Subject: Build-it-yourself quadcopter kit for schools

Hello,

We rent teaching kits to secondary schools. We now need a programmable quadcopter that pupils build, tune, fly and take apart again, term after term. It flies indoors, either by radio or by itself, reading floor markers through a camera. We expect 200 kits a year.

It needs a guard round the propellers and must fit a crate 400 mm square. Ready to fly it may weigh 900 g, and it should lift a further 100 g of pupils' experiments. Without that load it should hover for 0.11 hours, on about 175 W.

Pupils are not gentle. It should survive a level drop of 100 mm onto its feet with the load on, and a 40 N push against a wall. Broken outer pieces must be replaceable one at a time with hand tools. Pupils do not solder. They must be able to unplug the battery with their fingers at least 30 mm above the blades, and they push plugs home with up to 40 N.

Please use what we already stock:
- 14.8 V, 1600 mAh packs, 30 x 86 x 30 mm, with an XT60 plug on 90 mm leads and a balance plug
- card-sized computers, 85 x 56 mm, with holes on 58 x 49 mm
- camera boards, 25 x 24 mm, with holes on 21 x 12.5 mm

Power boards should have the usual 30.5 mm square hole pattern, so that we can swap them.

The kit should cost us no more than €600 in parts and work. The maker is a small sheet-cutting and 3D-printing workshop. Its printer beds are 250 mm square, and it does not work carbon fibre.

Regards,
Kit rental desk

## Design

## What the brief asks of the craft

My first mass estimate is 720 g. The finished pieces come to about 790 g, so I size on 790 g, or 890 g with the payload.

- **Hover:** 0.79 × 9.81 / 4 = 1.9 N a rotor, or 2.2 N with payload.
- **Full throttle:** 9 N a rotor, 117 mm from the centre.
- **Drop of 100 mm:** 0.89 × 9.81 × 0.1 = 0.87 J. If legs and ribs give about 5 mm, the peak is 2 × 0.87 / 0.005 = 350 N, or 87 N a leg.
- **Wall:** 40 N on one side of the guard.

## Rotors that fit the crate and the pack

| Propeller | Result |
|---|---|
| 102 mm | shaft power rises by a quarter; about 216 W, 0.09 h: too short |
| **127 mm** | 360 mm over the guard, about 175 W |
| 152 mm, same gaps | 410 mm over the guard: too wide |

The motors stand 165.5 mm apart. That leaves 38 mm between the propeller discs and 24 mm from disc to guard.

Each propeller sits directly on its motor. The motor gives 0.115 N m and 9 N of thrust at 22,000 rpm. Scaled to hover, that is 10,200 rpm and 0.025 N m, against 0.06 N m rated. Shaft power is 4 × 0.025 × 1,068 = 107 W. At an assumed 65% efficiency, plus 11 W for electronics, the pack gives 175 W. Total thrust is 36 N against 8.7 N of loaded weight.

Two 3 × 8 × 3 bearings carry each shaft. The propeller nut's nylon insert drags with at least 0.3 N m, more than the motor can apply, so one right-hand thread serves both directions.

## A frame that is stiff without carbon

A flat 5 mm phenolic arm would lift 9 × 117³ / (3 × 7,000 × 179) = 3.8 mm at full thrust. An aluminium sheet on edge, 2 mm thick and 13.5 mm deep, lifts only 0.17 mm if solid. So two ribs cross on edge and carry thin flat plates.

The lower rib's 4 mm neck sees up to 9 × 117 / 5.3 = 199 MPa in flight. Phenolic laminate fails near 100 MPa, so the ribs are 7075-T6 (500 MPa). The centre plate, arms and legs stay phenolic: in aluminium their 59 cm³ would add 83 g and cut hover to about 0.10 h.

Both flight and landing open the upper rib's slot, so it keeps a 9 mm neck: 87 × 110 / 27 = 354 MPa in the drop. The lower rib's slot has 0.2 mm of play. It shuts on the upper rib in a landing, which then bridges the thin neck. The inner nut notch is the critical place: 240 MPa nominal, and about 430 MPa at its corner by estimate.

Each arm is held under a hook at the rib's end and takes two screws at its root. Each leg is two plates bolted through the rib, so landing loads bypass the arm.

## A guard made of small pieces

A one-piece ring of 360 mm does not fit the printers. Three moulds at an assumed €4,000 each would add €60 to each kit in the first year, a tenth of the price aim. The guard is therefore flat printed strips, 10 × 2 mm, in two tiers 25 mm apart on twelve nylon posts. The upper tier stands level with the blades. Every strip is held by two or three screws, so a broken one is changed alone.

A wall push meets two tiers, but only the lower one has spokes, so it carries all 40 N over two posts: 20 N × 100 mm / 33.3 mm³ = 60 MPa in the corner strip. PETG takes about 50 MPa, so strips and spokes must grow to about 14 mm wide (31 MPa).

## Pack on top, camera below

With the pack underneath, the legs would have to be at least 30 mm longer, since the computer and camera already fill the space down to 10 mm above the floor. On top, the pack is changed without turning the craft over. One deck pattern serves all four levels. The payload is to stand over the pack, on posts of its own in the battery deck's free 49 × 58 mm holes; these posts are not in the model yet.

## Unplugging away from the blades

A socket at board level would bring fingers down to the propellers. The XT60 socket therefore stands upright behind the pack, its mouth 38 mm above them, and the plug pulls straight up. The same holder grips the balance plug in flight.

The nearest blade is 50 mm from where the leads leave the pack, near its upper rear edge, so a longer balance lead could reach it when loose. A cable tie therefore holds this lead to the red pack lead just behind the pack, with 46 mm from the pack to the plug's tip. The way to the pocket takes about 42 mm. Any slack is folded into the tie.

## Supply and wiring

At full throttle the motors draw 4 × 29 = 116 A. The socket takes 120 A in bursts, and each controller channel 40 A. Two 12 AWG leads go straight from the socket to the speed controller, with a 680 µF capacitor across its tab. The distribution board carries only the electronics: a 2 A fuse for the computer's regulator and a 1 A fuse for the flight controller, so a computer fault does not stop the flight. The board is drawn bare so far, and its fuses and sockets must still be added.

A switch on the radio stops all four motors through the flight controller, also when the craft flies by itself. The radio is therefore on and in hand at every flight.

The workshop solders the capacitor and every lead end that has no plug. Pupils join the motor leads with bullet plugs and tie them to the arms. The camera's ribbon loops out at the nose, long enough for the camera deck to lie beside the craft while it is latched.

## Materials and processes at 200 kits

| Pieces | Material | Process | What it asks of the shape |
|---|---|---|---|
| Two ribs | aluminium 7075-T6, 2 mm | laser-cut, anodised | flat, cleared inside corners |
| Centre plate, arms, leg plates | phenolic laminate, 2 mm | routed | 0.8 mm reliefs in slot corners |
| Decks | PC, 2 mm | routed | one pattern |
| Guard strips | PETG | printed flat | load along the layers |
| Camera holder, inlet holder, plug key | PETG | printed | a flat face to print on |
| Distribution board | FR4 | etched, placed | 30.5 mm holes |
| Pack pad | rubber EPDM | laser-cut | self-adhesive sheet |
| Tapes | foam | laser-cut | plain rectangles |

Motors, propellers, electronics, nylon posts and screws are bought.

## Building and mending

1. Put the board posts on the centre plate and cross the ribs under it.
2. Hook on the arms, screw their roots and fit the motors.
3. Stack the speed controller, distribution board, flight controller, inlet holder and battery deck.
4. Bolt on the legs, then hang the computer and camera decks.
5. Build the guard, join and tie the leads.
6. Fit the propellers, and last the pack, with its balance lead tied.

## Check against the brief

| Target | Verdict |
|---|---|
| 400 mm square | met: 360 mm |
| 900 g | to be tested: about 790 g by estimate |
| 100 g payload | partly met: thrust is 4.1 times the loaded weight, but the payload's posts must still be added |
| 0.11 h at 175 W | to be tested: uses 19.3 of the pack's 23.7 Wh |
| 100 mm drop | to be tested: ribs should yield from about 130 mm |
| 40 N on a wall | missed: 60 MPa in the lower strips against 50, so they must be wider; the upper tier leans on the posts alone, and its lean must be worked out |
| Fingers 30 mm above blades | met: 38 mm |
| 40 N on the plugs | to be tested: the deck's rear edge carries the battery's; tape and nylon posts carry the others |
| No soldering by pupils | met: they only join plugs |
| Single outer pieces replaceable | met: all are screwed; an arm also needs its guard corner taken off and its cable tie cut first |
| Stocked parts, 30.5 mm boards | met: drawn for the 30 × 86 × 30 mm pack, and holes on 58 × 49, 21 × 12.5 and 30.5 mm |
| Maker's limits | met: no carbon, all prints under 250 mm |
| €600 | not costed: parts and work must be priced before release |
| Flight by floor markers | not shown: the camera looks down, but the software must be written and flown |
| Rebuilt every term | not shown: how many builds the lock nuts and nylon threads last must be tried |

Trade-offs I accept:

- The guard is no handle. Its thin strips take only about 7 N downward on a side.
- The phenolic arms bow by up to about 2 mm at full throttle.
- The 6 mm posts have little thread, and carry only boards and the camera deck.

What I do not accept, and must settle before any kit goes out to a school:

- The craft itself has no stop button, and the plug is the only isolator. Stopped by the radio's switch in the air, it drops, and from more than about 130 mm it may bend its ribs. I must ask the rental desk whether it needs a landing switch and a stop button.
- Fingers fit through the guard's 25 mm gap, with the blades 24 mm behind it and open from above. It needs a mesh.
- Missed: the motors' supply needs a fuse in the main plus lead, which the model doesn't have. It must hold 116 A for seconds and open on a short. Its type has to be worked out, and its room between the socket and the capacitor, where the lead drops only 30 mm before it turns forward.
- The tied balance lead has only about 4 mm to spare, both to the blades and to its pocket, which is still to be tried with the stocked packs. Its plug must be in the pocket before flight all the same.

design.py (build123d, millimetres) builds the pieces and their assembly, and ends with product, the parts list, where each made piece names the folder of its shop programs. Its other words: bodies: what moves as one, the first standing still; joins: how the copies of a body hold; joints: a tree, each at 0 in the pose drawn; cables: drawn only; order: each copy with the way it comes from, and how far; show: about six seconds of the product at work; in_place: wound, tied or threaded where it sits; yearly: how many are made in a year; spec: the ratings, loads, sizes and flows of such a product; drives: what moves each axis; tools: tool points with their payload; balances: it walks, flies, swims or balances. Part 1 of 2:

FILE: design.py
import math

from build123d import *


# Sheet and holes
SHEET = 2                       # frame, legs, decks and guard
PLAY = 0.2                      # round tabs, under hooks, and in printed and laser-cut holes
SLOT = SHEET + PLAY             # takes one sheet on edge
CUTTER = 1.5                    # the router's cutter
RELIEF = CUTTER / 2 + 0.05      # radius of inside corners and dog bones
M3_HOLE, M25_HOLE, M2_HOLE = 3.2, 2.7, 2.2              # drilled
M3_WIDE, M2_WIDE = M3_HOLE + PLAY, M2_HOLE + PLAY       # printed or laser-cut
GRIP = 0.04                     # a socket's contact springs, drawn as interference
STUD, LONG_STUD, POST_DEPTH = 6, 8, 7.5                 # male and female ends of the nylon posts

# Places along an arm, from the middle of the craft
ARM_ANGLES = (225, 45, 315, 135)            # M1 front right, M2 rear left, M3 front left, M4 rear right
ROOT_R, ROOT_Y, ROOT_EDGE = 48.7, 8.4, 3.7
TAB = (56.2, 66.2)                          # the rib's tab, through centre plate and arm
HOOK, HOOK_NOSE = (141.3, 152.8), 162.5     # the rib's hook, through the arm and over its tip
MOTOR_R, TIP_R, TIE_R = 117, 169, 71
LEG_BOLTS_R, SPARE_HOLE_R = (91.5, 141), 67.5
SHANK_W, TIP_W, PAD_D, PAD_BORE, PAD_BLEND = 17.2, 14, 29, 9, 17
MOTOR_CROSS = (16, 19)                      # standard M3 pattern of 22 and 23 mm motors

# Centre plate and ribs
WAIST, WAIST_FLAT, WAIST_BLEND = 40.3, 17.5, 15
BOARD_PATTERN = 30.5                        # standard square of power boards
EXTRA_HOLES = ((0, -7.5), (7.5, 0))
STACK_HOLE, COMPUTER_HOLE, SPARE_HOLE = (28, 20), (24.5, 29), 22.5      # the computer's pattern is 49 x 58
RIB_DEPTH, RIB_NOTCHES, NOTCH_DEPTH, HOOK_TOP = 13.5, ((18, 25), (28, 41)), 4.5, 5.8
BELLY, BELLY_R = 3, 25                      # the ribs are this much deeper at the middle, out to this radius
UPPER_NECK, LOWER_NECK = 9, 4               # what the halving slots leave of each rib
KEYHOLE_R, KEYHOLE_H = 12, 3.5              # each halving slot ends in a wide arc: its radius and height
NOTCH_CORNERS = (2, 4)                      # radii in the inner and the outer notch

# Heights above the floor
ARM_Z = 68                                  # underside of the arms, top of the centre plate
ARM_TOP, PLATE_Z = ARM_Z + SHEET, ARM_Z - SHEET
LEG_BOLT_Z = ARM_Z - 6.3
LOWER_POST, UPPER_POST, HANGER_POST, SHORT_POST, CAMERA_POST, GUARD_POST = 25, 20, 15, 6, 20, 25
CONTROLLER_DECK_Z = ARM_Z + LOWER_POST
BATTERY_DECK_Z = CONTROLLER_DECK_Z + SHEET + UPPER_POST
BATTERY_DECK_TOP = BATTERY_DECK_Z + SHEET
COMPUTER_DECK_Z = PLATE_Z - HANGER_POST - SHEET
COMPUTER_T, COMPUTER_Z = 1.4, COMPUTER_DECK_Z - SHORT_POST          # it hangs face down from this height
PARTS_Z = COMPUTER_Z - COMPUTER_T
CAMERA_DECK_Z = PARTS_Z - CAMERA_POST - SHEET
GROMMET_H, BOARD_T = 3, 1.6
ESC_Z = ARM_Z + SHORT_POST + (GROMMET_H - BOARD_T) / 2
BOARD_Z = ARM_Z + 2 * SHORT_POST + GROMMET_H
GUARD_LOW_Z, GUARD_TOP_Z = ARM_Z - 2 * SHEET, ARM_Z + GUARD_POST

# Legs: corners as (along the arm, height, radius)
LEG_TOP, LEG_NOTCH = ARM_Z - PLAY, (20, 7)      # the motor's screws come out through the notch
LEG = ((87, LEG_TOP, 2), (103.5, 0, 3), (116.5, 0, 3), (114, 24, 2), (128, 51, 2), (145, 56.5, 3), (153, LEG_TOP, 2))
LEG_HEXES, LEG_HEX_AF, FOOT_BOLT = ((102.3, 43.5), (103.3, 32), (113.3, 38), (112.3, 49.5)), 8, (110, 4.5)
LEG_BOLTS = [(r, LEG_BOLT_Z) for r in LEG_BOLTS_R] + [FOOT_BOLT]

# Decks
DECK, DECK_CHAMFER = (65, 69), 5
DECK_SLOT, DECK_SLOT_AT = 23, 24.5          # slots for M3: between their ends' centres, and from the middle
DECK_HEX_AF, DECK_HEX_PITCH = 10, 13

# Guard
GUARD_HALF, GUARD_R, LINK, STRIP_W = 175, 86, 99, 10        # to the centre line of the strips
SPOKE_W, SPOKE_BOSS, SPOKE_BLEND = 8, 12, 7
GUARD_STRAIGHT = GUARD_HALF - GUARD_R - LINK / 2
CORNER_R = (GUARD_HALF - GUARD_R) * math.sqrt(2) + GUARD_R

# Motor, from its mounting face
BELL_D, BASE_T, BASE_RIM, TUBE_D = 28, 3, 4.6, 10
BELL_Z, CAP_Z, BELL_TOP, PROP_SEAT, SHAFT_TOP = 5, 15.6, 17.5, 19, 35
SEAT_D = 12.5                                                       # the bell's face under the propeller
STATOR_D, STATOR_H, STATOR_Z, TEETH, POLES = 23, 6, 7.5, 12, 14
BEARING, BEARINGS_Z = (3, 8, 3), (1, 11.5)
RING_BORE, AIR_GAP, CLIP_T = 26.2, 0.25, 0.6

# Propeller: stations as (radius, leading edge, trailing edge, height of the leading edge, pitch angle, thickness)
HUB_D, HUB_H, HUB_BORE, ROOT_BLEND = 13.5, 7, 5.1, 0.6
BLADE = ((4, 4.3, -4.2, 5.0, 20, 3.2), (9, 5.8, -5.2, 5.4, 23, 2.5), (17, 7.5, -6.3, 5.7, 26, 1.8), (28, 8.4, -6.5, 5.5, 25, 1.5),
         (41, 7.9, -5.5, 5.5, 22, 1.3), (52, 6.4, -4.4, 5.8, 19, 1.2), (59, 4.7, -3.6, 6.1, 17, 1.1), (62, 3.5, -3.0, 6.2, 16, 1.1),
         (63.5, 2.0, -1.9, 6.0, 16, 1.0))
BLADE_LAND, BLADE_CAMBER = 0.4, 0.03        # the edges' share of the thickness; the camber's share of the chord
AEROFOIL = ((0, 0), (0.15, 0.75), (0.4, 1), (0.7, 0.7), (1, 0))     # share of the chord, share of the thickness
BLADE_ANGLES = (20, 33, 46, 9)

# Electronics
BOARD_HALF, BOARD_CORNER, TAP, TAP_HOLE = 19.5, 4, (5.5, 14), 1.6   # distribution board, and the holes for its supply leads
BATTERY_PAD = (4.6, 25)                                             # on the speed controller's tab
CAPACITOR, CAPACITOR_Y, CAPACITOR_PITCH = (10, 20), 31, 5
XT60, XT60_NOSE, XT60_PITCH, XT60_CUP = (15.6, 8.2), (13.5, 6.2), 7.2, 3        # the standard XT60 plug
INLET, INLET_FLANGE, INLET_HOLES = 16, (27, 12, 2), 20.5            # its panel socket: length, flange and screws
INLET_Y, INLET_Z = 54, 131                                          # behind the pack, 35 above the blades
CHEEK, POCKET_BOSS, POCKET_LIP = 7, 7, 1.5                          # of the socket's holder
TONGUE_T, TONGUE_SLIT, TONGUE_PRESS = 1, 0.7, 0.4                   # the pocket's back wall is a leaf spring
TONGUE_LAP, TONGUE_LAND = 1.5, 0.4                                  # its tip reaches over the cheek, and ends blunt
TONGUE_PAD = (2.2, 3.8)                                             # its pad, between the balance plug's ribs
REGULATOR_SOCKET, CONTROLLER_SOCKET = (-14.2, 0), (6, -15.5)        # JST-PH and JST-SH
ESC_HALF, ESC_SOCKET_Y, PHASE_PITCH, PHASE_PAD_X = 19.5, -17, 4, 17.5
CONTROLLER, CONTROLLER_TAPE = (40, 40, 12), (30, 30, 2)
CONTROLLER_Z = CONTROLLER_DECK_Z + SHEET + CONTROLLER_TAPE[2]
SOCKET_Z, USB_Y, FRONT_SOCKETS_X = CONTROLLER_Z + 5, -3, (-8, 6)
SMALL_TAPE = (26, 9, 1)
CAPACITOR_Z = ARM_Z + SMALL_TAPE[2] - 0.3                           # pressed into its tape
REGULATOR, REGULATOR_Y = (42, 16, 6), -30.5
RECEIVER, RECEIVER_Y = (32, 16, 6), -30
COMPUTER, COMPUTER_Y, PIN_PITCH, PIN = (56, 85), 10, 2.54, 0.64     # the standard card-sized board
PORTS_Y, NETWORK_X, USB_X, USB_DROP = 54.5, -17.75, (1, 19), 3.8
VIDEO_SOCKET, POWER_SOCKET, RIBBON_SOCKET = (-29.5, -0.5), (-29, -22), (-16.5, 12.5)
HEADER_BASE, HEADER_PLUG_H = 2.5, 11
PIN_H, KEY_LENGTH, KEY_WALL = 8.5, 18, 1.6
PLUG_TOP_Z = PARTS_Z - HEADER_BASE
PLUG_END_Z = PLUG_TOP_Z - HEADER_PLUG_H
CARD, CARD_Y = (11, 15, 0.8), -27                                   # microSD
HOLDER_T, COLLAR_H, NUT_POCKET = 3.6, 2.4, 2.4
HOLDER_Z = CAMERA_DECK_Z - HOLDER_T
CAMERA, LENS_Y = (25, 24, 1), -2.5
CAMERA_HOLES = [(x, LENS_Y + y) for x in (-10.5, 10.5) for y in (0, 12.5)]      # standard 21 x 12.5
SONAR_Y, SONAR_PITCH, SONAR_CAN = 46, 26, 16
LIGHT, LIGHT_X = (10, 50, 0.5), 26.5
THROTTLE_PLUG = (10, 4, 1.7)                                        # JST-SH
RIBBON, RIBBON_HIGH, RIBBON_X, RIBBON_NOSE = (16, 0.3), 32.5, -12, -62
RIBBON_END, RIBBON_BEND = 9, 3                                      # its stiffened ends, and its tightest radius
BULLET, BULLET_R = (4.2, 22), 60
PHASE_WIRE, PACK_WIRE, MAIN_WIRE = 2.2, 3.4, 4.3                    # 18, 14 and 12 AWG in silicone, good for 200 C
BUNDLE, BUNDLE_R = (43, -5, 80.5), PHASE_WIRE + 0.1
USB_TIE = Pos(56.5, 3.5, 77) * Rot(-117, 0, 0)                      # round the USB cable and a phase lead
BALANCE_TIE = Pos(10.25, 48.5, 144) * Rot(-90, 0, 0)                # round the balance lead and the red pack lead
PACK, STRAP = (30, 86, 30), (20, 1.2)
PACK_PAD = (PACK[0], 66, 2)
PACK_Z = BATTERY_DECK_TOP + PACK_PAD[2]
BALANCE = (7.5, 13.2, 4, 0.7)                                       # JST-XH, five ways: length, width, height, and its ribs
PACK_PLUG, BALANCE_PLUG = Pos(25, 78, 153) * Rot(60, 46, -14), Pos(-11, 64.5, 153) * Rot(0, 0, 192)

UP = (Align.CENTER, Align.CENTER, Align.MIN)
DOWN = (Align.CENTER, Align.CENTER, Align.MAX)


def polar(r, angle):
    return r * math.cos(math.radians(angle)), r * math.sin(math.radians(angle))


def four(x, y):
    return [(x, y), (-x, y), (-x, -y), (x, -y)]


def round_off(sketch, corners):
    """Rounds the sketch's corners, each given as (x, y, radius)."""
    for x, y, r in corners:
        fillet(sketch.vertices().sort_by_distance((x, y, 0))[0], r)


def dog_bones(corners):
    """Clears square inside corners, each given as (x, y) and the signs of the way into the opening."""
    with Locations(*[(x + 0.55 * dx, y + 0.55 * dy) for x, y, dx, dy in corners]):
        Circle(RELIEF, mode=Mode.SUBTRACT)


def blocks(*rows, mode=Mode.ADD):
    """Boxes standing on their underside, each (x, y, z, length, width, height)."""
    add([Pos(x, y, z) * Box(*size, align=UP, mode=Mode.PRIVATE) for x, y, z, *size in rows], mode=mode)


def turned(*points, mode=Mode.ADD):
    """Revolves an outline of (radius, z) about z."""
    with BuildSketch(Plane.XZ) as section:
        Polygon(*points, align=None)
    revolve(section.sketch, Axis.Z, mode=mode)


MOTOR_HOLES = [polar(MOTOR_CROSS[k % 2] / 2, 45 + 90 * k) for k in range(4)]
BOARD_HOLES = four(BOARD_PATTERN / 2, BOARD_PATTERN / 2)
TRANSDUCERS = [(s * SONAR_PITCH / 2, SONAR_Y) for s in (1, -1)]
PHASE_PADS_Y = [(k + 0.5) * PHASE_PITCH for k in range(3)]
TAPS = [(s * TAP[0], TAP[1]) for s in (1, -1)]
INLET_BOLTS = [(s * DECK_SLOT / 2, DECK_SLOT_AT) for s in (1, -1)]
INLET_SCREWS = [(s * INLET_HOLES / 2, INLET_Y) for s in (1, -1)]


# ---------------------------------------------------------------- frame

def make_centre_plate():
    lobe = Rot(0, 0, -45) * Pos(WAIST, WAIST_FLAT)
    root = (lobe.position.X, -lobe.position.Y)
    with BuildSketch() as corner:
        Polygon((0, 0), (root[0], -root[1]), (TAB[1], -SHANK_W / 2), (TAB[1], SHANK_W / 2), root, align=None)
        with Locations((TAB[0] - PLAY, 0)):
            Rectangle(20, SLOT, align=(Align.MIN, Align.CENTER), mode=Mode.SUBTRACT)
        dog_bones([(TAB[0] - PLAY, s * SLOT / 2, 1, -s) for s in (1, -1)])
        with Locations((ROOT_R, ROOT_Y), (ROOT_R, -ROOT_Y)):
            Circle(M3_HOLE / 2, mode=Mode.SUBTRACT)
    with BuildPart() as plate:
        with BuildSketch() as outline:
            Polygon(*four(WAIST, WAIST_FLAT), align=None)
            Polygon(*four(WAIST_FLAT, WAIST), align=None)
            with PolarLocations(0, 4, 45):
                add(corner.sketch)
            round_off(outline, [(x, y, WAIST_BLEND) for x, y in four(WAIST, WAIST_FLAT) + four(WAIST_FLAT, WAIST)])
        extrude(amount=SHEET)
        with Locations(*BOARD_HOLES, *four(*STACK_HOLE), *four(*STACK_HOLE[::-1]), *four(*COMPUTER_HOLE),
                       *four(*COMPUTER_HOLE[::-1]), *four(SPARE_HOLE, SPARE_HOLE), *EXTRA_HOLES):
            Hole(M3_HOLE / 2)
    return plate.part


def make_arm():
    """The motor's axis is the origin; the tip points to +x."""
    root, waist, tip = ROOT_R - MOTOR_R, TAB[1] - MOTOR_R, TIP_R - MOTOR_R
    inner, outer = polar(PAD_D / 2, 120), polar(PAD_D / 2, 56)
    heel = (root - ROOT_EDGE, ROOT_Y + ROOT_EDGE + 1)
    with BuildPart() as arm:
        with BuildSketch() as outline:
            with BuildLine():
                Polyline((heel[0], 0), heel, (waist, SHANK_W / 2), (-PAD_BLEND, SHANK_W / 2), inner)
                RadiusArc(inner, outer, PAD_D / 2)
                Polyline(outer, (PAD_BLEND - 1, TIP_W / 2), (tip, TIP_W / 2))
                RadiusArc((tip, TIP_W / 2), (tip + TIP_W / 2, 0), TIP_W / 2)
                mirror(about=Plane.XZ)
            make_face()
            round_off(outline, [(x, s * y, 3.5) for s in (1, -1) for x, y in
                                (heel, (waist, SHANK_W / 2), (-PAD_BLEND, SHANK_W / 2), (PAD_BLEND - 1, TIP_W / 2))])
            for near, far in (TAB, HOOK):
                near, far = near - PLAY - MOTOR_R, far + PLAY - MOTOR_R
                with Locations(((near + far) / 2, 0)):
                    Rectangle(far - near, SLOT, mode=Mode.SUBTRACT)
                dog_bones([(x, s * SLOT / 2, way, -s) for x, way in ((near, 1), (far, -1)) for s in (1, -1)])
            with PolarLocations(sum(MOTOR_CROSS) / 4, 4, 45):
                SlotCenterToCenter((MOTOR_CROSS[1] - MOTOR_CROSS[0]) / 2, M3_HOLE, mode=Mode.SUBTRACT)
        extrude(amount=SHEET)
        Hole(PAD_BORE / 2)
        with Locations((root, ROOT_Y), (root, -ROOT_Y), (tip, 0)):
            Hole(M3_HOLE / 2)
    return arm.part


def rib(slot_opens, neck):
    """A rib lying flat; y = 0 carries the arms. Its halving slot opens up (1) or down (-1), and leaves the neck behind a keyhole."""
    floor, keel = -SHEET - NOTCH_DEPTH, -RIB_DEPTH - BELLY
    slot_end = keel + neck if slot_opens > 0 else -SHEET - neck
    with BuildPart() as part:
        with BuildSketch() as outline:
            Polygon((0, keel), (BELLY_R, keel), (TAB[1], -RIB_DEPTH), (HOOK[1] - 8.5, -RIB_DEPTH), (HOOK[1], -4), (HOOK[1], SLOT),
                    (HOOK_NOSE, SLOT), (HOOK_NOSE, HOOK_TOP), (HOOK[0] + 4.5, HOOK_TOP), (HOOK[0], SHEET), (HOOK[0], 0), (TAB[1], 0),
                    (TAB[1], SHEET), (TAB[0], SHEET), (TAB[0], -SHEET), (0, -SHEET), align=None)
            for near, far in RIB_NOTCHES:       # room for the nuts under the centre plate
                with Locations((near, floor)):
                    Rectangle(far - near, 10, align=Align.MIN, mode=Mode.SUBTRACT)
            with Locations((MOTOR_R, 5.8)):     # room for the motor's shaft
                Circle(7.8, mode=Mode.SUBTRACT)
            round_off(outline, [(x, floor, r) for notch, r in zip(RIB_NOTCHES, NOTCH_CORNERS) for x in notch]
                      + [(HOOK_NOSE, SLOT, 1.5), (HOOK_NOSE, HOOK_TOP, 1.5), (HOOK[0] + 4.5, HOOK_TOP, 2),
                         (TAB[0], SHEET, RELIEF), (TAB[1], SHEET, RELIEF), (HOOK[1], -4, 2), (HOOK[1] - 8.5, -RIB_DEPTH, 2)])
            dog_bones([(TAB[0], -SHEET, -1, 1), (TAB[1], 0, 1, 1), (HOOK[0], 0, -1, 1), (HOOK[1], SLOT, 1, -1)])
            mirror(about=Plane.YZ)
            with Locations((0, slot_end + slot_opens * RIB_DEPTH / 2)):
                SlotOverall(RIB_DEPTH, SLOT, rotation=90, mode=Mode.SUBTRACT)
            with BuildSketch(mode=Mode.PRIVATE) as keyhole:
                with Locations((0, slot_end + slot_opens * KEYHOLE_R)):
                    Circle(KEYHOLE_R)
                with Locations((0, slot_end)):
                    Rectangle(2 * KEYHOLE_R, 2 * KEYHOLE_H, mode=Mode.INTERSECT)
                fillet(keyhole.vertices(), 1)
            add(keyhole.sketch, mode=Mode.SUBTRACT)
        extrude(amount=SHEET)
        with Locations(*[(s * r, LEG_BOLT_Z - ARM_Z) for r in (SPARE_HOLE_R, *LEG_BOLTS_R) for s in (1, -1)]):
            Hole(M3_WIDE / 2)
    return part.part


def make_lower_rib():
    """Its thin neck springs until a landing has shut its slot on the upper rib, which then bridges it."""
    return rib(1, LOWER_NECK)


def make_upper_rib():
    """Thrust and landings open its slot, so it has the deeper neck."""
    return rib(-1, UPPER_NECK)


def make_leg_plate():
    """Two of these, one on each side of the rib, make a leg. The origin is on the floor under the motor."""
    with BuildPart() as leg:
        with BuildSketch() as outline:
            Polygon(*[(r - MOTOR_R, z) for r, z, _ in LEG], align=None)
            with Locations((0, LEG_TOP)):
                RectangleRounded(LEG_NOTCH[0], 2 * LEG_NOTCH[1], 2, mode=Mode.SUBTRACT)
            round_off(outline, [(r - MOTOR_R, z, radius) for r, z, radius in LEG] + [(s * LEG_NOTCH[0] / 2, LEG_TOP, 1) for s in (1, -1)])
            with BuildSketch(mode=Mode.PRIVATE) as window:
                RegularPolygon(LEG_HEX_AF / 2, 6, major_radius=False, rotation=5)
                fillet(window.vertices(), 1)
            with Locations(*[(r - MOTOR_R, z) for r, z in LEG_HEXES]):
                add(window.sketch, mode=Mode.SUBTRACT)
        extrude(amount=SHEET)
        with Locations(*[(r - MOTOR_R, z) for r, z in LEG_BOLTS]):
            Hole(M3_HOLE / 2)
    return leg.part


def make_deck():
    with BuildPart() as deck:
        with BuildSketch() as outline:
            Rectangle(*DECK)
            chamfer(outline.vertices(), DECK_CHAMFER)
            fillet(outline.vertices(), 3)
            with PolarLocations(DECK_SLOT_AT, 4):
                SlotCenterToCenter(DECK_SLOT, M3_WIDE, rotation=90, mode=Mode.SUBTRACT)
            with BuildSketch(mode=Mode.PRIVATE) as window:
                RegularPolygon(DECK_HEX_AF / 2, 6, major_radius=False, rotation=30)
                fillet(window.vertices(), 1)
            with Locations((0, 0), *[polar(DECK_HEX_PITCH, 60 * k) for k in range(6)]):
                add(window.sketch, mode=Mode.SUBTRACT)
        extrude(amount=SHEET)
        with Locations(*four(*STACK_HOLE), *four(SPARE_HOLE, SPARE_HOLE), *BOARD_HOLES):
            Hole(M3_HOLE / 2)
        with Locations(*four(*COMPUTER_HOLE)):
            Hole(M25_HOLE / 2)
    return deck.part


def make_inlet_holder():
    """Two cheeks, bolted between the upper decks, hold the battery's socket upright behind the pack, so that its plug is pulled upward,
    away from the blades. The leads pass between them, and a pocket at the back grips the balance plug. z = 0 is its foot"""
    top, channel = INLET_Z - CONTROLLER_DECK_Z - SHEET, XT60[0] + 2 * PLAY
    nose, front, back = DECK_SLOT_AT - CHEEK / 2, INLET_Y - INLET_FLANGE[1] / 2, INLET_Y + INLET_FLANGE[1] / 2
    rear, rim = back + POCKET_BOSS, top - POCKET_BOSS
    wall, pocket_floor, pocket_side = rear - TONGUE_T, rim - BALANCE[0] + 1, BALANCE[1] / 2 + PLAY
    lips = wall - BALANCE[2] - 1                                # room for the plug's body and its ribs
    pad = lips - PLAY + BALANCE[2] - TONGUE_PRESS               # the tongue presses the plug against the lips
    with BuildPart() as holder:
        with BuildSketch(Plane.YZ) as side:
            Polygon((nose, 0), (DECK[1] / 2, 0), (rear, rim - 10), (rear, rim), (back, top), (front, top), (front, UPPER_POST + 4),
                    (front - 4, UPPER_POST), (nose, UPPER_POST), align=None)
            round_off(side, [(DECK[1] / 2, 0, 3), (front, UPPER_POST + 4, 3)])
            with Locations((DECK[1] / 2 + 1, UPPER_POST / 2 + 1)):
                RectangleRounded(9, 9, 1, rotation=45, mode=Mode.SUBTRACT)
        extrude(amount=channel / 2 + CHEEK, both=True)
        with Locations((0, INLET_Y + XT60[1] / 2 + PLAY, 0)):
            Box(channel, INLET_Y, top, align=(Align.CENTER, Align.MAX, Align.MIN), mode=Mode.SUBTRACT)
        for floor, x, y in ((pocket_floor, pocket_side, wall), (rim, BALANCE[1] / 2 + 1.7, rear)):    # the plug's body, and its collar
            with BuildSketch(Plane.XY.offset(floor)):
                Polygon((0, INLET_Y), (x - POCKET_LIP, INLET_Y), (x - POCKET_LIP, lips - POCKET_LIP), (x, lips), (x, y), (0, y), align=None)
                mirror(about=Plane.YZ)
            extrude(amount=top, mode=Mode.SUBTRACT)
        # Two slits free the tongue. Its tip laps a slope in the cheek, which stops it when a finger pushes it in.
        tip, land = pocket_side + TONGUE_LAP, rear - TONGUE_LAND
        slope = [(pocket_side, wall), (pocket_side, land - TONGUE_LAP - TONGUE_SLIT), (tip + TONGUE_SLIT + TONGUE_LAND, rear)]
        under, beside = [(-pocket_side, rear), (-pocket_side, wall)], [(tip, rear), (tip, land), (tip - TONGUE_T + TONGUE_LAND, wall)]
        for corners, height in ((under, TONGUE_SLIT), (beside, top)):
            with BuildSketch(Plane.XY.offset(pocket_floor)):
                Polygon(*slope, *corners, align=None)
            extrude(amount=height, mode=Mode.SUBTRACT)
        with BuildSketch(Plane.YZ.offset(TONGUE_PAD[0])):       # its pad, with a lead-in
            Polygon((wall, rim), (pad, rim - 3), (pad, pocket_floor + TONGUE_SLIT), (wall, pocket_floor + TONGUE_SLIT), align=None)
        extrude(amount=TONGUE_PAD[1] - TONGUE_PAD[0])
        with Locations(*INLET_BOLTS):
            Hole(M3_WIDE / 2)
        with Locations(*[(x, y, top) for x, y in INLET_SCREWS]):
            Hole(0.9, depth=9)
    return holder.part


def make_plug_key():
    """Bonded to the computer's 40-way plug. Its fin passes the board's edge, and lands on the board if the plug is turned round;
    its lip and the posts at both ends stop a plug that is a pin off; its foot keeps the plug in, over the camera deck"""
    seat, edge = PIN_PITCH + PLAY / 2, COMPUTER[0] / 2 - COMPUTER_HOLE[0] + PLAY
    foot, lip, fin = CAMERA_DECK_Z + SHEET + 0.5 - PLUG_END_Z, HEADER_PLUG_H + HEADER_BASE - 0.5, HEADER_PLUG_H + PIN_H
    with BuildPart() as key:
        with BuildSketch() as section:
            Polygon((-seat - KEY_WALL, foot), (edge + KEY_WALL, foot), (edge + KEY_WALL, fin), (edge + 0.6, fin), (edge, fin - 1.5), (edge, lip),
                    (seat, lip - 1), (seat, 0), (-seat, 0), (-seat, lip - 0.6), (-seat - 0.4, lip), (-seat - KEY_WALL, lip), align=None)
            fillet(section.vertices().group_by(Axis.Y)[0], 1)
        extrude(amount=KEY_LENGTH)
    return key.part


def make_pack_pad():
    """Grips the pack under its strap, and keeps it off the heads of the inlet's bolts"""
    with BuildPart() as pad:
        with BuildSketch() as outline:
            Rectangle(*PACK_PAD[:2])
            with Locations(*[(math.copysign(PACK_PAD[0] / 2, x), y) for x, y in INLET_BOLTS]):
                SlotCenterToCenter(PACK_PAD[0] - DECK_SLOT, 7, mode=Mode.SUBTRACT)
            fillet([v for v in outline.vertices() if abs(abs(v.X) - PACK_PAD[0] / 2) < 0.01], 1)
        extrude(amount=PACK_PAD[2])
    return pad.part


def make_camera_holder():
    """Carries the camera, and behind it the rangefinder"""
    with BuildPart() as holder:
        with BuildSketch() as outline:
            Rectangle(40, 40)
            with Locations((0, 20)):
                Rectangle(24, 20, align=(Align.CENTER, Align.MIN))
            with Locations((0, SONAR_Y)):
                SlotCenterToCenter(SONAR_PITCH, SONAR_CAN + 5)
            with Locations((0, -6.2)):          # way out for the ribbon
                Rectangle(21.6, 20, align=(Align.CENTER, Align.MAX), mode=Mode.SUBTRACT)
            round_off(outline, [(x, y, 3) for x, y in four(20, 20)] + [(s * 12, 20, 3) for s in (1, -1)])
            with Locations((0, 5)):
                RectangleRounded(12, 14, 2, mode=Mode.SUBTRACT)
        extrude(amount=HOLDER_T)
        with Locations(*TRANSDUCERS):
            Cylinder(SONAR_CAN / 2 + 2, HOLDER_T + COLLAR_H, align=UP)
            Hole(SONAR_CAN / 2 + PLAY)
        with Locations(*BOARD_HOLES):
            Hole(M3_WIDE / 2)
        with Locations(*CAMERA_HOLES):
            Hole(M2_WIDE / 2)
        with BuildSketch(Plane.XY.offset(HOLDER_T)):        # pockets for the M2 nuts
            with Locations(*CAMERA_HOLES):
                RegularPolygon(2.15, 6, major_radius=False)
        extrude(amount=-NUT_POCKET, mode=Mode.SUBTRACT)
    return holder.part


def tape(length, width, thickness):
    with BuildPart() as pad:
        with BuildSketch():
            RectangleRounded(length, width, 1)
        extrude(amount=thickness)
    return pad.part


def make_controller_tape():
    return tape(*CONTROLLER_TAPE)


def make_small_tape():
    return tape(*SMALL_TAPE)


# ---------------------------------------------------------------- guard

def half_corner(spoke):
    """Half a corner of the guard, from the corner post at the origin to a side post. Turned over, it is the other half."""
    bend = Vector(polar(GUARD_R, 45)) - Vector(GUARD_R, 0)
    end = bend + Vector(polar(GUARD_STRAIGHT, 135))
    holes = [(0, 0), (end.X, end.Y)]
    with BuildPart() as strip:
        with BuildSketch() as outline:
            with BuildLine():
                CenterArc((-GUARD_R, 0), GUARD_R, 0, 45)
                Line(bend, end)
                offset(amount=STRIP_W / 2)
            make_face()
            if spoke:
                holes.append((TIP_R - CORNER_R, 0))
                Rectangle(CORNER_R - TIP_R, SPOKE_W, align=(Align.MAX, Align.CENTER))
                with Locations(holes[-1]):
                    Circle(SPOKE_BOSS / 2)
                round_off(outline, [(-STRIP_W / 2, SPOKE_W / 2, SPOKE_BLEND)])
        extrude(amount=SHEET)
        with Locations(*holes):
            Hole(M3_WIDE / 2)
    return strip.part


def make_guard_arc():
    return half_corner(spoke=False)


def make_spoke_arc():
    return half_corner(spoke=True)


def make_guard_link():
    with BuildPart() as link:
        with BuildSketch():
            SlotCenterToCenter(LINK, STRIP_W)
        extrude(amount=SHEET)
        with GridLocations(LINK, 0, 2, 1):
            Hole(M3_WIDE / 2)
    return link.part


# ---------------------------------------------------------------- the bought propellers

def aerofoil(station, side):
    """Points (y, z) from the leading to the trailing edge, on the upper face (1) or the lower face (-1)."""
    _, lead, trail, height, pitch, thickness = station
    chord, slope = lead - trail, math.radians(pitch)
    depth = thickness / math.cos(slope)
    return [(lead - s * chord, height - s * chord * math.tan(slope) + 4 * s * (1 - s) * BLADE_CAMBER * chord
             + side * depth * (BLADE_LAND + full * (1 - BLADE_LAND)) / 2) for s, full in AEROFOIL]


def propeller(hand):
    """Three blades of 127 mm that lift when turning anticlockwise (1) or clockwise (-1). They thicken and blend into a solid hub."""
    with BuildPart() as blade:
        for station in BLADE:
            upper, lower = aerofoil(station, 1), aerofoil(station, -1)
            with BuildSketch(Plane.YZ.offset(station[0])) as section:
                with BuildLine():
                    add([Edge.make_spline([Vector(p) for p in face], parameters=[s for s, _ in AEROFOIL]) for face in (upper, lower)])
                    Line(upper[-1], lower[-1])
                    Line(lower[0], upper[0])
                make_face()
                fillet(section.vertices(), BLADE_LAND * station[-1] / 3)
        loft()
    bore = HUB_BORE / 2
    with BuildPart() as prop:
        Cylinder(HUB_D / 2, HUB_H, align=UP, rotation=(0, 0, 60))
        with PolarLocations(0, 3):
            add(blade.part)
        fillet([edge for root in prop.faces().filter_by(GeomType.CYLINDER)[0].inner_wires() for edge in root.edges()], ROOT_BLEND)
        turned((0, 0), (bore + 0.4, 0), (bore, 0.4), (bore, HUB_H - 0.4), (bore + 0.4, HUB_H), (0, HUB_H), mode=Mode.SUBTRACT)
        if hand < 0:
            mirror(about=Plane.XZ, mode=Mode.REPLACE)
    return prop.part


def make_propeller_ccw():
    return propeller(1)


def make_propeller_cw():
    return propeller(-1)


def make_propeller_nut():
    """M5 flange nut with a nylon insert. Drawn up 0.8 N m past the insert's own drag (about 1.2 N m in all), it clamps with 800 N:
    13 MPa on the hub, and a grip on the bell of 1.1 N m, nine times the motor's peak torque."""
    with BuildPart() as nut:
        with BuildSketch():
            RegularPolygon(4, 6, major_radius=False)
        extrude(amount=5)
        turned((0, 0), (5.3, 0), (5.3, 0.8), (3.9, 1.8), (3.9, 6), (3.2, 7), (0, 7))
        Hole(2.5)
    return nut.part


# ---------------------------------------------------------------- the bought motor, part by part

def make_motor_base():
    bore, outside, width = BEARING
    with BuildPart() as base:
        turned((0, 0), (BELL_D / 2 - 1.2, 0), (BELL_D / 2, 1.6), (BELL_D / 2, BASE_RIM), (BELL_D / 2 - 1, BASE_RIM),
               (BELL_D / 2 - 1, BASE_T), (TUBE_D / 2 + 0.6, BASE_T), (TUBE_D / 2 + 0.6, STATOR_Z), (TUBE_D / 2, STATOR_Z),
               (TUBE_D / 2, BEARINGS_Z[1] + width), (0, BEARINGS_Z[1] + width))
        turned((0, 0), (outside / 2, 0), (outside / 2, BEARINGS_Z[0] + width), (outside / 2 - 0.6, BEARINGS_Z[0] + width),
               (outside / 2 - 0.6, BEARINGS_Z[1]), (outside / 2, BEARINGS_Z[1]), (outside / 2, 20), (0, 20), mode=Mode.SUBTRACT)
        with PolarLocations(9.6, 4):            # cooling windows
            Cylinder(3.2, BASE_T, align=UP, mode=Mode.SUBTRACT)
        blocks((-12, 0, 0, 6, 3 * PHASE_WIRE + 0.6, 3.6), mode=Mode.SUBTRACT)        # way out for the leads
        with Locations(*MOTOR_HOLES):
            Hole(1.5)
    return base.part


def make_motor_stator():
    with BuildPart() as stator:
        with BuildSketch():
            Circle(STATOR_D / 2)
            Circle(STATOR_D / 2 - 0.8, mode=Mode.SUBTRACT)
            with PolarLocations(STATOR_D / 2, TEETH, 180 / TEETH):
                Rectangle(3, 1.4, mode=Mode.SUBTRACT)
            Circle(6.4)
            with PolarLocations(8.5, TEETH):
                Rectangle(5, 1.8)
            Circle(TUBE_D / 2, mode=Mode.SUBTRACT)
        extrude(amount=STATOR_H)
    return stator.part


def make_motor_windings():
    """Twelve coils, and the ring of crossovers under them."""
    with BuildPart() as coil:
        for r, width in ((6.7, 3.3), (10.2, 4.9)):
            with BuildSketch(Plane.YZ.offset(r)):
                with Locations((0, STATOR_H / 2)):
                    RectangleRounded(width, STATOR_H + 3, 1.4)
        loft()
        blocks((8.5, 0, 0, 6, 1.8, STATOR_H), mode=Mode.SUBTRACT)
    with BuildPart() as windings:
        turned((7, -2.2), (8.6, -2.2), (8.6, -1), (7, -1))
        with PolarLocations(0, TEETH):
            add(coil.part)
    return windings.part


def make_motor_bearing():
    bore, outside, width = BEARING
    with BuildPart() as bearing:
        turned((bore / 2 + 0.02, 0), (2.2, 0), (2.2, 0.3), (3.3, 0.3), (3.3, 0), (outside / 2, 0), (outside / 2, width),
               (3.3, width), (3.3, width - 0.3), (2.2, width - 0.3), (2.2, width), (bore / 2 + 0.02, width))
    return bearing.part


def make_motor_bell():
    with BuildPart() as bell:
        turned((RING_BORE / 2, BELL_Z), (BELL_D / 2, BELL_Z), (BELL_D / 2, BELL_TOP - 1), (BELL_D / 2 - 1, BELL_TOP),
               (SEAT_D / 2 + 0.8, BELL_TOP), (SEAT_D / 2, PROP_SEAT), (2.49, PROP_SEAT), (2.49, CAP_Z), (RING_BORE / 2, CAP_Z))
        with BuildSketch(Plane.XY.offset(CAP_Z)) as windows:
            Circle(12)
            Circle(8.5, mode=Mode.SUBTRACT)
            with PolarLocations(9.5, 6):
                Rectangle(7, 3.2, mode=Mode.SUBTRACT)
            fillet(windows.vertices(), 1)
        extrude(amount=BELL_TOP - CAP_Z, mode=Mode.SUBTRACT)
        with Locations((0, 0, PROP_SEAT)), PolarLocations(SEAT_D / 2 - 1, 12):     # teeth that grip the propeller's hub
            Box(3, 0.6, 0.6, mode=Mode.SUBTRACT)
    return bell.part


def make_motor_magnets():
    """Fourteen arc magnets in their bed of adhesive."""
    with BuildPart() as magnets:
        with BuildSketch():
            Circle(RING_BORE / 2 - 0.02)
            Circle(STATOR_D / 2 + AIR_GAP, mode=Mode.SUBTRACT)
            with PolarLocations(RING_BORE / 2 - 1.3, POLES):
                Rectangle(2, 0.9, mode=Mode.SUBTRACT)
        extrude(amount=STATOR_H + 1)
    return magnets.part


def make_motor_shaft():
    """Pressed into the bell up to a collar, which takes the pull of the propeller's nut"""
    r, shoulder, groove = BEARING[0] / 2, BEARINGS_Z[1] + BEARING[2] + 0.05, BEARINGS_Z[0] - 0.05
    with BuildPart() as shaft:
        turned((0, -0.8), (r, -0.8), (r, groove - CLIP_T), (1.15, groove - CLIP_T), (1.15, groove), (r, groove), (r, shoulder),
               (2.1, shoulder), (3.3, CAP_Z - 0.6), (3.3, CAP_Z), (2.5, CAP_Z), (2.5, SHAFT_TOP - 0.4),
               (2.1, SHAFT_TOP), (0.9, SHAFT_TOP), (0.9, CAP_Z), (0, CAP_Z))
    return shaft.part


def make_motor_clip():
    with BuildPart() as clip:
        Cylinder(2.8, CLIP_T, align=UP)
        Hole(1.15)
        blocks((2, 0, 0, 4, 1.9, CLIP_T), mode=Mode.SUBTRACT)
    return clip.part


# ---------------------------------------------------------------- power

def make_distribution_board():
    with BuildPart() as board:
        with BuildSketch():
            RectangleRounded(2 * BOARD_HALF, 2 * BOARD_HALF, BOARD_CORNER)
        extrude(amount=BOARD_T)
        with Locations(*BOARD_HOLES):
            Hole(M3_HOLE / 2)
        with Locations(*TAPS):
            Hole(TAP_HOLE / 2)
    return board.part


def xt60_face(width, height):
    """The keyed section of an XT60 plug; the bevelled end is minus."""
    with BuildSketch() as face:
        Rectangle(width, height)
        chamfer(face.vertices().group_by(Axis.X)[-1], height / 3)
    return face.sketch


def make_battery_socket():
    """XT60 male for a panel, open upward; its flange stands on z = 0, and minus is toward -x"""
    mouth = Plane((0, 0, INLET_FLANGE[2] + 0.5), (-1, 0, 0), (0, 0, -1))
    with BuildPart() as socket:
        with BuildSketch():
            RectangleRounded(*INLET_FLANGE[:2], 3)
        extrude(amount=INLET_FLANGE[2])
        with GridLocations(INLET_HOLES, 0, 2, 1):
            Hole(1.3)
        extrude(mouth * xt60_face(*XT60), amount=INLET)
        extrude(mouth * xt60_face(*[size + PLAY for size in XT60_NOSE]), amount=8, mode=Mode.SUBTRACT)
        with Locations(mouth.offset(1)), GridLocations(XT60_PITCH, 0, 2, 1):
            Cylinder(1.75, 8, align=UP)
        with Locations(mouth.offset(INLET)), GridLocations(XT60_PITCH, 0, 2, 1):       # sleeved solder cups
            Cylinder(3.4, XT60_CUP, align=UP)
    return socket.part


def make_capacitor():
    """Lies along +y from its sealed end, on z = 0; its legs reach forward under the speed controller's tab"""
    d, length = CAPACITOR
    with BuildPart() as capacitor:
        with Locations(Plane((0, 0, d / 2), z_dir=(0, 1, 0))):
            Cylinder(d / 2, length, align=UP)
        fillet(capacitor.edges().filter_by(GeomType.CIRCLE), 0.6)
        blocks(*[(s * CAPACITOR_PITCH / 2, -3, ESC_Z - CAPACITOR_Z - 0.6, 0.6, 7, 0.6) for s in (1, -1)])
    return capacitor.part


def make_speed_controller():
    """Four channels: phase pads along both sides, the battery tab at the rear, the signal socket in front."""
    with BuildPart() as esc:
        with BuildSketch():
            RectangleRounded(2 * ESC_HALF, 2 * ESC_HALF, 4)
            with Locations((0, BATTERY_PAD[1] - 2)):
                RectangleRounded(16, 11, 1)
        extrude(amount=BOARD_T)
        with Locations(*BOARD_HOLES):
            Hole(2.1)
        blocks(*[(s * x, t * y, BOARD_T, 3.3, 3.3, 0.9) for s in (1, -1) for t in (1, -1) for x in (8.5, 12.5) for y in PHASE_PADS_Y],
               *[(s * PHASE_PAD_X, t * y, BOARD_T, 3.6, 2.8, 0.1) for s in (1, -1) for t in (1, -1) for y in PHASE_PADS_Y],
               *[(x, 15.5, BOARD_T, 1.8, 3.2, 1.5) for x in (-7.5, -4.5, -1.5, 1.5, 4.5, 7.5)],
               (0, -5, BOARD_T, 5, 5, 2.5), (0, 4, BOARD_T, 4, 5, 1.4), (0, ESC_SOCKET_Y, BOARD_T, 12, 4.4, 2.9), (0, 20, -0.8, 6.4, 3.2, 0.8),
               *[(x, y, -0.9, 5, 5, 0.9) for x, y in four(4, 6) + four(12, 6)])
        blocks((0, ESC_SOCKET_Y - 1.5, BOARD_T + 0.6, *THROTTLE_PLUG), mode=Mode.SUBTRACT)
    return esc.part


def make_grommet():
    lip = (GROMMET_H - BOARD_T) / 2
    with BuildPart() as grommet:
        turned((1.55, 0), (3, 0), (3, lip), (2.1, lip), (2.1, lip + BOARD_T), (3, lip + BOARD_T), (3, GROMMET_H), (1.55, GROMMET_H))
    return grommet.part


def make_regulator():
    """A sleeved board, with the pins for its voltage jumper at one end."""
    length, width, height = REGULATOR
    with BuildPart() as regulator:
        Box(length, width, height - 2, align=UP)
        blocks((4, 0, 0, length - 14, width - 1, height))
        fillet(regulator.edges().filter_by(Axis.X).group_by(Axis.Z)[-1], 1.5)
        blocks(*[(-length / 2 - 3, y, 3, 12, PIN, PIN) for y in (-PIN_PITCH - 2, -2, PIN_PITCH - 2)])
    return regulator.part


def make_jumper():
    with BuildPart() as jumper:
        Box(6, 5, 2.4)
        with GridLocations(0, PIN_PITCH, 1, 2):
            Box(6, PIN - GRIP, PIN, mode=Mode.SUBTRACT)
    return jumper.part


def make_bullet():
    """A mated pair of 2 mm bullet plugs in their sleeve, along z."""
    r, length = BULLET[0] / 2, BULLET[1]
    with BuildPart() as bullet:
        turned((0, 0), (1.4, 0), (r, 3), (r, length - 3), (1.4, length), (0, length))
    return bullet.part


def make_battery():
    with BuildPart() as pack:
        Box(*PACK, align=UP)
        fillet(pack.edges(), 3)
        with Locations((10, PACK[1] / 2, PACK[2] / 2 + 1)):     # where the leads leave the sleeve
            Box(9, 4, PACK[2] - 6)
    return pack.part


def make_battery_plug():
    """XT60 female, along +x from the lead end."""
    with BuildPart() as plug:
        extrude(Plane.YZ * xt60_face(*XT60), amount=8.2)
        extrude(Plane.YZ * xt60_face(*XT60_NOSE), amount=15.7)
        blocks(*[(x, 0, z, 1, 9, 0.4) for x in (2, 4, 6) for z in (-4.1, 3.7)], mode=Mode.SUBTRACT)
        with Locations(Plane.YZ.offset(8.5)), GridLocations(XT60_PITCH, 0, 2, 1):
            Cylinder(1.75, 8, align=UP, mode=Mode.SUBTRACT)
        with Locations(Plane.YZ), GridLocations(XT60_PITCH, 0, 2, 1):       # sleeved solder cups
            Cone(1.8, 2.6, XT60_CUP, align=DOWN)
    return plug.part


def make_balance_plug():
    """JST-XH, five ways, along +x from the lead end."""
    length, width, height, ribs = BALANCE
    with BuildPart() as plug:
        blocks((length / 2, 0, -height / 2, length, width, height), (0.5, 0, -2.4, 1, 14.8, 5.2),
               *[(4, y, height / 2, 6, 0.9, ribs) for y in (-4.5, 4.5)])
        blocks(*[(6.5, 2.5 * k, -0.5, 2, 1, 1) for k in range(-2, 3)], mode=Mode.SUBTRACT)
    return plug.part


def make_strap():
    """Hook-and-loop strap round the pack and its deck; its round end lies on top."""
    (width, t), top = STRAP, PACK_PAD[2] + PACK[2]
    half = [(DECK[0] / 2, -SHEET), (DECK[0] / 2, 4), (27.5, 17), (19.5, 28), (PACK[0] / 2 - 1.5, top)]
    with BuildSketch() as inside:
        Polygon(*half, *[(-x, z) for x, z in half[::-1]], align=None)
        round_off(inside, [(s * x, z, 4 if z == top else 20) for x, z in half[1:] for s in (1, -1)])
    with BuildPart() as flap:
        with BuildSketch(Plane.XZ):
            offset(inside.sketch, 2 * t)
        extrude(amount=width / 2, both=True)
        with BuildSketch(Plane.XY.offset(8)):
            with Locations((-15, 0)):
                SlotOverall(70, width)
        extrude(amount=top, mode=Mode.INTERSECT)
    with BuildPart() as strap:
        with BuildSketch(Plane.XZ):
            offset(inside.sketch, t)
        extrude(amount=width / 2, both=True)
        add(flap.part)
        extrude(Plane.XZ * inside.sketch, amount=width, both=True, mode=Mode.SUBTRACT)
    return strap.part


def make_arm_tie():
    """Cable tie round an arm, its rib and three bullet plugs; z = 0 is the arm's underside."""
    d = BULLET[0]
    half = [(SHEET / 2, -RIB_DEPTH), (SHANK_W / 2, 0), (SHANK_W / 2, SHEET), (1.25 * d, SHEET + d)]
    with BuildPart() as tie:
        with BuildSketch(Plane.YZ):
            inside = Polygon(*half, *[(-y, z) for y, z in half[::-1]], align=None)
            offset(amount=1)
            with Locations((8.8, -4)):
                Rectangle(4, 4, rotation=59)
            add(inside, mode=Mode.SUBTRACT)
        extrude(amount=1.25, both=True)
    return tie.part


def make_bundle_tie():
    with BuildPart() as tie:
        Cylinder(BUNDLE_R + PHASE_WIRE / 2 + 1, 2.5)
        blocks((0, -BUNDLE_R - PHASE_WIRE - 1, -2, 4, 3.5, 4))
        Hole(BUNDLE_R + PHASE_WIRE / 2 + 0.05)
    return tie.part


# ---------------------------------------------------------------- control

def make_flight_controller():
    length, width, height = CONTROLLER
    z = SOCKET_Z - CONTROLLER_Z
    with BuildPart() as case:
        with BuildSketch():
            RectangleRounded(length, width, 4)
        extrude(amount=height)
        chamfer(case.edges().group_by(Axis.Z)[-1], 0.6)
        with BuildSketch(Plane.XY.offset(8)):       # the seam of the case
            RectangleRounded(length + 1, width + 1, 4)
            RectangleRounded(length - 0.6, width - 0.6, 3.7, mode=Mode.SUBTRACT)
        extrude(amount=0.3, mode=Mode.SUBTRACT)
        blocks((-13, 4, height, 5, 12.7, 2.5), (0, width / 2 + 1.25, z - 3.8, 15.2, 2.5, 7.6))
        blocks(*[(-13 + i * PIN_PITCH, 4 + k * PIN_PITCH, height, 1, 1, 2.5) for i in (-0.5, 0.5) for k in range(-2, 3)],
               *[(x, -width / 2 + 2, z - 2, 9, 4, 4) for x in FRONT_SOCKETS_X],
               (length / 2 - 2.5, USB_Y, z - 0.9, 5, 6.9, 1.8), (length / 2 - 2, 9, z - 1, 4, 12, 2), mode=Mode.SUBTRACT)
        blocks(*[((k - 2.5) * PIN_PITCH, width / 2 + 5, z + i * PIN_PITCH - PIN / 2, PIN, 6, PIN) for k in range(6) for i in (-1, 0, 1)])
    return case.part


def make_signal_plug():
    """JST-GH, along +y into its socket."""
    with BuildPart() as plug:
        blocks((0, 1, -2, 9 + GRIP, 6, 4), (0, -1.2, 2, 4, 1.6, 0.8))
    return plug.part


def make_throttle_plug():
    with BuildPart() as plug:
        Box(THROTTLE_PLUG[0] + GRIP, *THROTTLE_PLUG[1:], align=UP)
    return plug.part


def make_output_plug():
    with BuildPart() as plug:
        blocks((0, 5, -3.8, 15.2, 10, 7.6))
        blocks(*[((k - 2.5) * PIN_PITCH, 3, i * PIN_PITCH - PIN / 2, PIN - GRIP, 6, PIN) for k in range(6) for i in (-1, 0, 1)],
               mode=Mode.SUBTRACT)
    return plug.part


def usb_plug(shell, grip):
    """The shell points to -x from the origin, the grip and its ribbed tail to +x."""
    with BuildPart() as plug:
        with BuildSketch(Plane.YZ.offset(0.5)):
            RectangleRounded(*grip[1:], 2)
        extrude(amount=grip[0])
        blocks((0.25 - shell[0] / 2, 0, -shell[2] / 2, shell[0] + 0.5, shell[1] + GRIP, shell[2]))
        with Locations(Plane.YZ.offset(grip[0])):
            Cylinder(2.2, 6.5, align=UP)
            with Locations((0, 0, 2), (0, 0, 3.8), (0, 0, 5.6)):
                Cylinder(2.8, 1)
    return plug.part


def make_micro_usb_plug():
    return usb_plug((5, 6.9, 1.8), (15, 10, 6.5))

def make_usb_plug():
    return usb_plug((9, 12, 4.5), (18, 15, 7.5))


def make_receiver():
    length, width, height = RECEIVER
    with BuildPart() as receiver:
        Box(*RECEIVER, align=UP)
        fillet(receiver.edges().filter_by(Axis.Z), 1.5)
        chamfer(receiver.edges().group_by(Axis.Z)[-1], 0.5)
        with Locations((9, -3, height)):        # bind button
            Cylinder(1.2, 0.6, align=UP)
    return receiver.part


def make_computer():
    """The card-sized board, as it hangs: its parts point down. The origin is the middle of its four holes."""
    z = -COMPUTER_T
    with BuildPart() as board:
        with BuildSketch():
            with Locations((0, COMPUTER_Y)):
                RectangleRounded(*COMPUTER, 3)
        extrude(amount=z)
        with Locations(*four(*COMPUTER_HOLE)):      # 2.75, for M2.5
            Hole(2.75 / 2)
        blocks((3, -5.5, z - 2.2, 14, 14, 2.2), (7, 25, z - 1, 8, 8, 1), (14, -20, z - 1.6, 12, 10, 1.6), (-17, -21, z - 1, 5, 5, 1),
               (0, -28.5, z - 5.5, 21, 3, 5.5), (-24, 21, z - 6, 12, 7, 6), (0, -24, 0, 13, 12, 1.5))
        blocks((0, CARD_Y, 0.2, *CARD), mode=Mode.SUBTRACT)
    return board.part


def make_memory_card():
    with BuildPart() as card:
        Box(CARD[0] + GRIP, *CARD[1:], align=UP)
        fillet(card.edges().filter_by(Axis.Z).group_by(Axis.Y)[0], 0.8)
    return card.part


def port(size, mouths):
    """A socket hanging from z = 0, its face at y = 0; mouths as (depth below the board, width, height)."""
    with BuildPart() as socket:
        Box(*size, align=(Align.CENTER, Align.MAX, Align.MAX))
        deep = min(9, size[1] - 1)
        blocks(*[(0, -deep / 2, -z - h / 2, w, deep, h) for z, w, h in mouths], mode=Mode.SUBTRACT)
    return socket.part


def make_usb_socket():
    return port((13.2, 17.2, 15.6), [(USB_DROP, 12, 4.5), (12, 12, 4.5)])


def make_network_socket():
    return port((16, 21.3, 13.5), [(7.5, 11.8, 8), (2.5, 5, 2.5)])


def make_video_socket():
    return port((15, 11.5, 6.2), [(3.3, 13.8, 4.4)])


def make_power_socket():
    return port((7.6, 5.6, 2.8), [(1.4, 6.9, 1.8)])


def make_ribbon_socket():
    with BuildPart() as socket:
        Box(21, 3.5, 5.5, align=DOWN)
        blocks((0, 0, -5.5, RIBBON[0], RIBBON[1] - GRIP, 4), mode=Mode.SUBTRACT)
    return socket.part


def make_pin_header():
    with BuildPart() as header:
        Box(2 * PIN_PITCH, 20 * PIN_PITCH, HEADER_BASE, align=DOWN)
        with GridLocations(PIN_PITCH, PIN_PITCH, 2, 20):
            Box(PIN, PIN, PIN_H, align=DOWN)
    return header.part


def make_header_plug():
    with BuildPart() as plug:
        Box(2 * PIN_PITCH, 20 * PIN_PITCH, HEADER_PLUG_H, align=DOWN)
        with GridLocations(PIN_PITCH, PIN_PITCH, 2, 20):
            Box(PIN - GRIP, PIN, 6.5, align=DOWN, mode=Mode.SUBTRACT)
    return plug.part


def make_camera():
    """Its back, with the ribbon's socket, lies at z = 0; the lens looks down."""
    with BuildPart() as camera:
        with BuildSketch():
            RectangleRounded(*CAMERA[:2], 2)
        extrude(amount=-CAMERA[2])
        with Locations(*CAMERA_HOLES):
            Hole(M2_HOLE / 2)
        blocks((0, 6, -2.2, 7, 7, 1.2), (0, -9.3, 0, 20.5, 5.4, 2.4))
        blocks((0, -10, 1.2 - (RIBBON[1] - GRIP) / 2, RIBBON[0], 4, RIBBON[1] - GRIP), mode=Mode.SUBTRACT)
    return camera.part


def make_lens():
    with BuildPart() as lens:
        Box(8.5, 8.5, 3, align=DOWN)
        turned((0, -3), (3.6, -3), (3.6, -5), (2, -5), (0.8, -4.2), (0, -4.2))
    return lens.part


def ribbon_runs():
    """Stations (x, y, z, heading): down from the computer's socket, forward, round a loop at the nose, back to the camera."""
    (x0, y0), high, low = RIBBON_SOCKET, RIBBON_HIGH, HOLDER_Z + 1.2
    r, seated = (high - low) / 2, PARTS_Z - 1.5
    bend = [(x0, y0 - RIBBON_BEND + dy, seated - RIBBON_END - dz, -90 - a) for a in range(0, 91, 15) for dy, dz in [polar(RIBBON_BEND, a)]]
    loop = [(RIBBON_X + a / 16, RIBBON_NOSE - dy, low + r + dz, a - 180) for a in range(0, 181, 15) for dz, dy in [polar(r, a)]]
    socket, past_post, under_deck, camera = (x0, y0, seated, -90), (RIBBON_X, -22, high - 2, -180), (0, -35, low, 0), (0, -8, low, 0)
    return [[socket, bend[0]], bend, [bend[-1], past_post], [past_post, loop[0]], loop, [loop[-1], under_deck], [under_deck, camera]]


def make_ribbon():
    """The camera's 15-way flat cable."""
    with BuildPart() as ribbon:
        for run in ribbon_runs():
            for x, y, z, heading in run:
                with BuildSketch(Plane((x, y, z), (1, 0, 0), (0, *polar(1, heading)))):
                    Rectangle(*RIBBON)
            loft()
    return ribbon.part


def make_rangefinder():
    """The ultrasonic module's board, with its plug at the rear"""
    with BuildPart() as sonar:
        Box(45, 20, 1.4, align=UP)
        blocks(*[(x, 0, 1.4, 4, 9, 1.5) for x in (-15, 0, 15)], (0, 12, 0, 10.2, 8, 2.5))
    return sonar.part


def make_transducer():
    r = SONAR_CAN / 2
    with BuildPart() as can:
        turned((0, 0), (r, 0), (r, -11.5), (r - 0.5, -12), (r - 1.5, -12), (r - 1.5, -11), (0, -11))
    return can.part


def make_light_strip():
    with BuildPart() as strip:
        Box(*LIGHT, align=DOWN)
        with GridLocations(0, LIGHT[1] / 3, 1, 3):
            Box(5, 5, 2, align=DOWN)
    return strip.part


# ---------------------------------------------------------------- fasteners

def make_post(length, stud=0, d=3):
    """Nylon hexagon post, M3 or M2.5, standing on z = 0; the stud points down."""
    depth = post_depth(length)
    with BuildPart() as post:
        with BuildSketch():
            RegularPolygon({3: 5.2, 2.5: 4.7}[d] / 2, 6, major_radius=False)
        extrude(amount=length)
        with Locations((0, 0, length)):
            Cylinder(d / 2, depth, align=DOWN, mode=Mode.SUBTRACT)
        if stud:
            Cylinder(d / 2, stud, align=DOWN)
        else:
            Cylinder(d / 2, depth, align=UP, mode=Mode.SUBTRACT)
    return post.part


def post_depth(length):
    return min(POST_DEPTH, length - 1)


def make_button_screw(length, d=3):
    """ISO 7380, M3 or M2.5."""
    head, height, key = {3: (5.7, 1.65, 2), 2.5: (4.7, 1.4, 1.5)}[d]
    rim, crown = (head / 2, 0.15 * height), (0.65 * key, height)
    with BuildPart() as screw:
        with BuildSketch(Plane.XZ):
            with BuildLine():
                Polyline(crown, (0, height), (0, -length), (0.38 * d, -length), (d / 2, 0.12 * d - length), (d / 2, 0), (head / 2, 0), rim)
                RadiusArc(rim, crown, -d)
            make_face()
        revolve(axis=Axis.Z)
        with BuildSketch(Plane.XY.offset(height)):
            RegularPolygon(key / 2, 6, major_radius=False)
        extrude(amount=-2 * height / 3, mode=Mode.SUBTRACT)
    return screw.part


def make_pan_screw(d, length, head, height):
    with BuildPart() as screw:
        turned((0, -length), (d / 2, -length), (d / 2, 0), (head / 2, 0), (head / 2, 0.45 * height), (0.3 * head, height), (0, height))
        blocks((0, 0, height / 2, 0.5 * head, 0.2 * d, height), (0, 0, height / 2, 0.2 * d, 0.5 * head, height), mode=Mode.SUBTRACT)
    return screw.part


def make_nut(d, flats, height, collar=0):
    with BuildPart() as nut:
        with BuildSketch():
            RegularPolygon(flats / 2, 6, major_radius=False)
        extrude(amount=height)
        if collar:
            with Locations((0, 0, height)):
                Cone(0.47 * flats, 0.4 * flats, collar, align=UP)
        Hole(d / 2)
    return nut.part


def make_foot_spacer():
    with BuildPart() as spacer:
        Cylinder(3, SHEET, align=UP)
        Hole(M3_HOLE / 2)
    return spacer.part


# ---------------------------------------------------------------- places

OVER = Rot(180, 0, 0)
ON_EDGE = Rot(90, 0, 0)


def on_arms(*places):
    return [Rot(0, 0, angle) * place for angle in ARM_ANGLES for place in places]


def at(spots, z, turn=Location()):
    return [Pos(x, y, z) * turn for x, y in spots]


def in_motors(*heights):
    return on_arms(*[Pos(MOTOR_R, 0, ARM_TOP + z) for z in heights])


def on_rotor(k, z):
    return Pos(*polar(MOTOR_R, ARM_ANGLES[k]), ARM_TOP + z) * Rot(0, 0, BLADE_ANGLES[k])


def half_corners(z):
    """A tier has two layers. First the four halves at the sides, below; then those at nose and tail, above."""
    return [Rot(0, 0, angle) * Pos(CORNER_R, 0, z + layer * SHEET)
            * (Location() if (angle % 180 == 45) == bool(layer) else Pos(0, 0, SHEET) * OVER) for layer in (0, 1) for angle in ARM_ANGLES]


def links(z):
    """First the links at nose and tail, in the lower layer; then those at the sides."""
    return [Rot(0, 0, angle) * Pos(0, GUARD_HALF, z + layer * SHEET) for layer, angle in ((0, 0), (0, 180), (1, 90), (1, 270))]


GUARD_POSTS = [polar(CORNER_R, angle) for angle in ARM_ANGLES] + four(LINK / 2, GUARD_HALF) + four(GUARD_HALF, LINK / 2)
STACK, COMPUTER_POSTS = four(*STACK_HOLE), four(*COMPUTER_HOLE)
BULLETS_Y = (-BULLET[0], 0, BULLET[0])

if __name__ == "__main__":
    arm, leg_plate, deck = make_arm(), make_leg_plate(), make_deck()
    guard_arc, spoke_arc, guard_link = make_guard_arc(), make_spoke_arc(), make_guard_link()
    propeller_ccw, propeller_cw, propeller_nut = make_propeller_ccw(), make_propeller_cw(), make_propeller_nut()
    base, stator, windings, bearing = make_motor_base(), make_motor_stator(), make_motor_windings(), make_motor_bearing()
    bell, magnets, shaft, clip = make_motor_bell(), make_motor_magnets(), make_motor_shaft(), make_motor_clip()
    screw_5, screw_8, screw_10, screw_12, screw_30 = (make_button_screw(length) for length in (5, 8, 10, 12, 30))
    small_screw_6, small_screw_8 = make_button_screw(6, d=2.5), make_button_screw(8, d=2.5)
    nylon_screw, camera_screw, tapping_screw = make_pan_screw(3, 6, 5.6, 2), make_pan_screw(2, 4, 4, 1.6), make_pan_screw(2.2, 9.5, 4.2, 1.8)
    lock_nut, nut, camera_nut = make_nut(3, 5.5, 2.4, 1.6), make_nut(3, 5.5, 2.4), make_nut(2, 4, 1.6)
    board_post, grommet_post = make_post(SHORT_POST, STUD), make_post(SHORT_POST, LONG_STUD)
    computer_post, camera_post = make_post(SHORT_POST, LONG_STUD, d=2.5), make_post(CAMERA_POST, d=2.5)
    lower_post, upper_post = make_post(LOWER_POST, LONG_STUD), make_post(UPPER_POST, LONG_STUD)
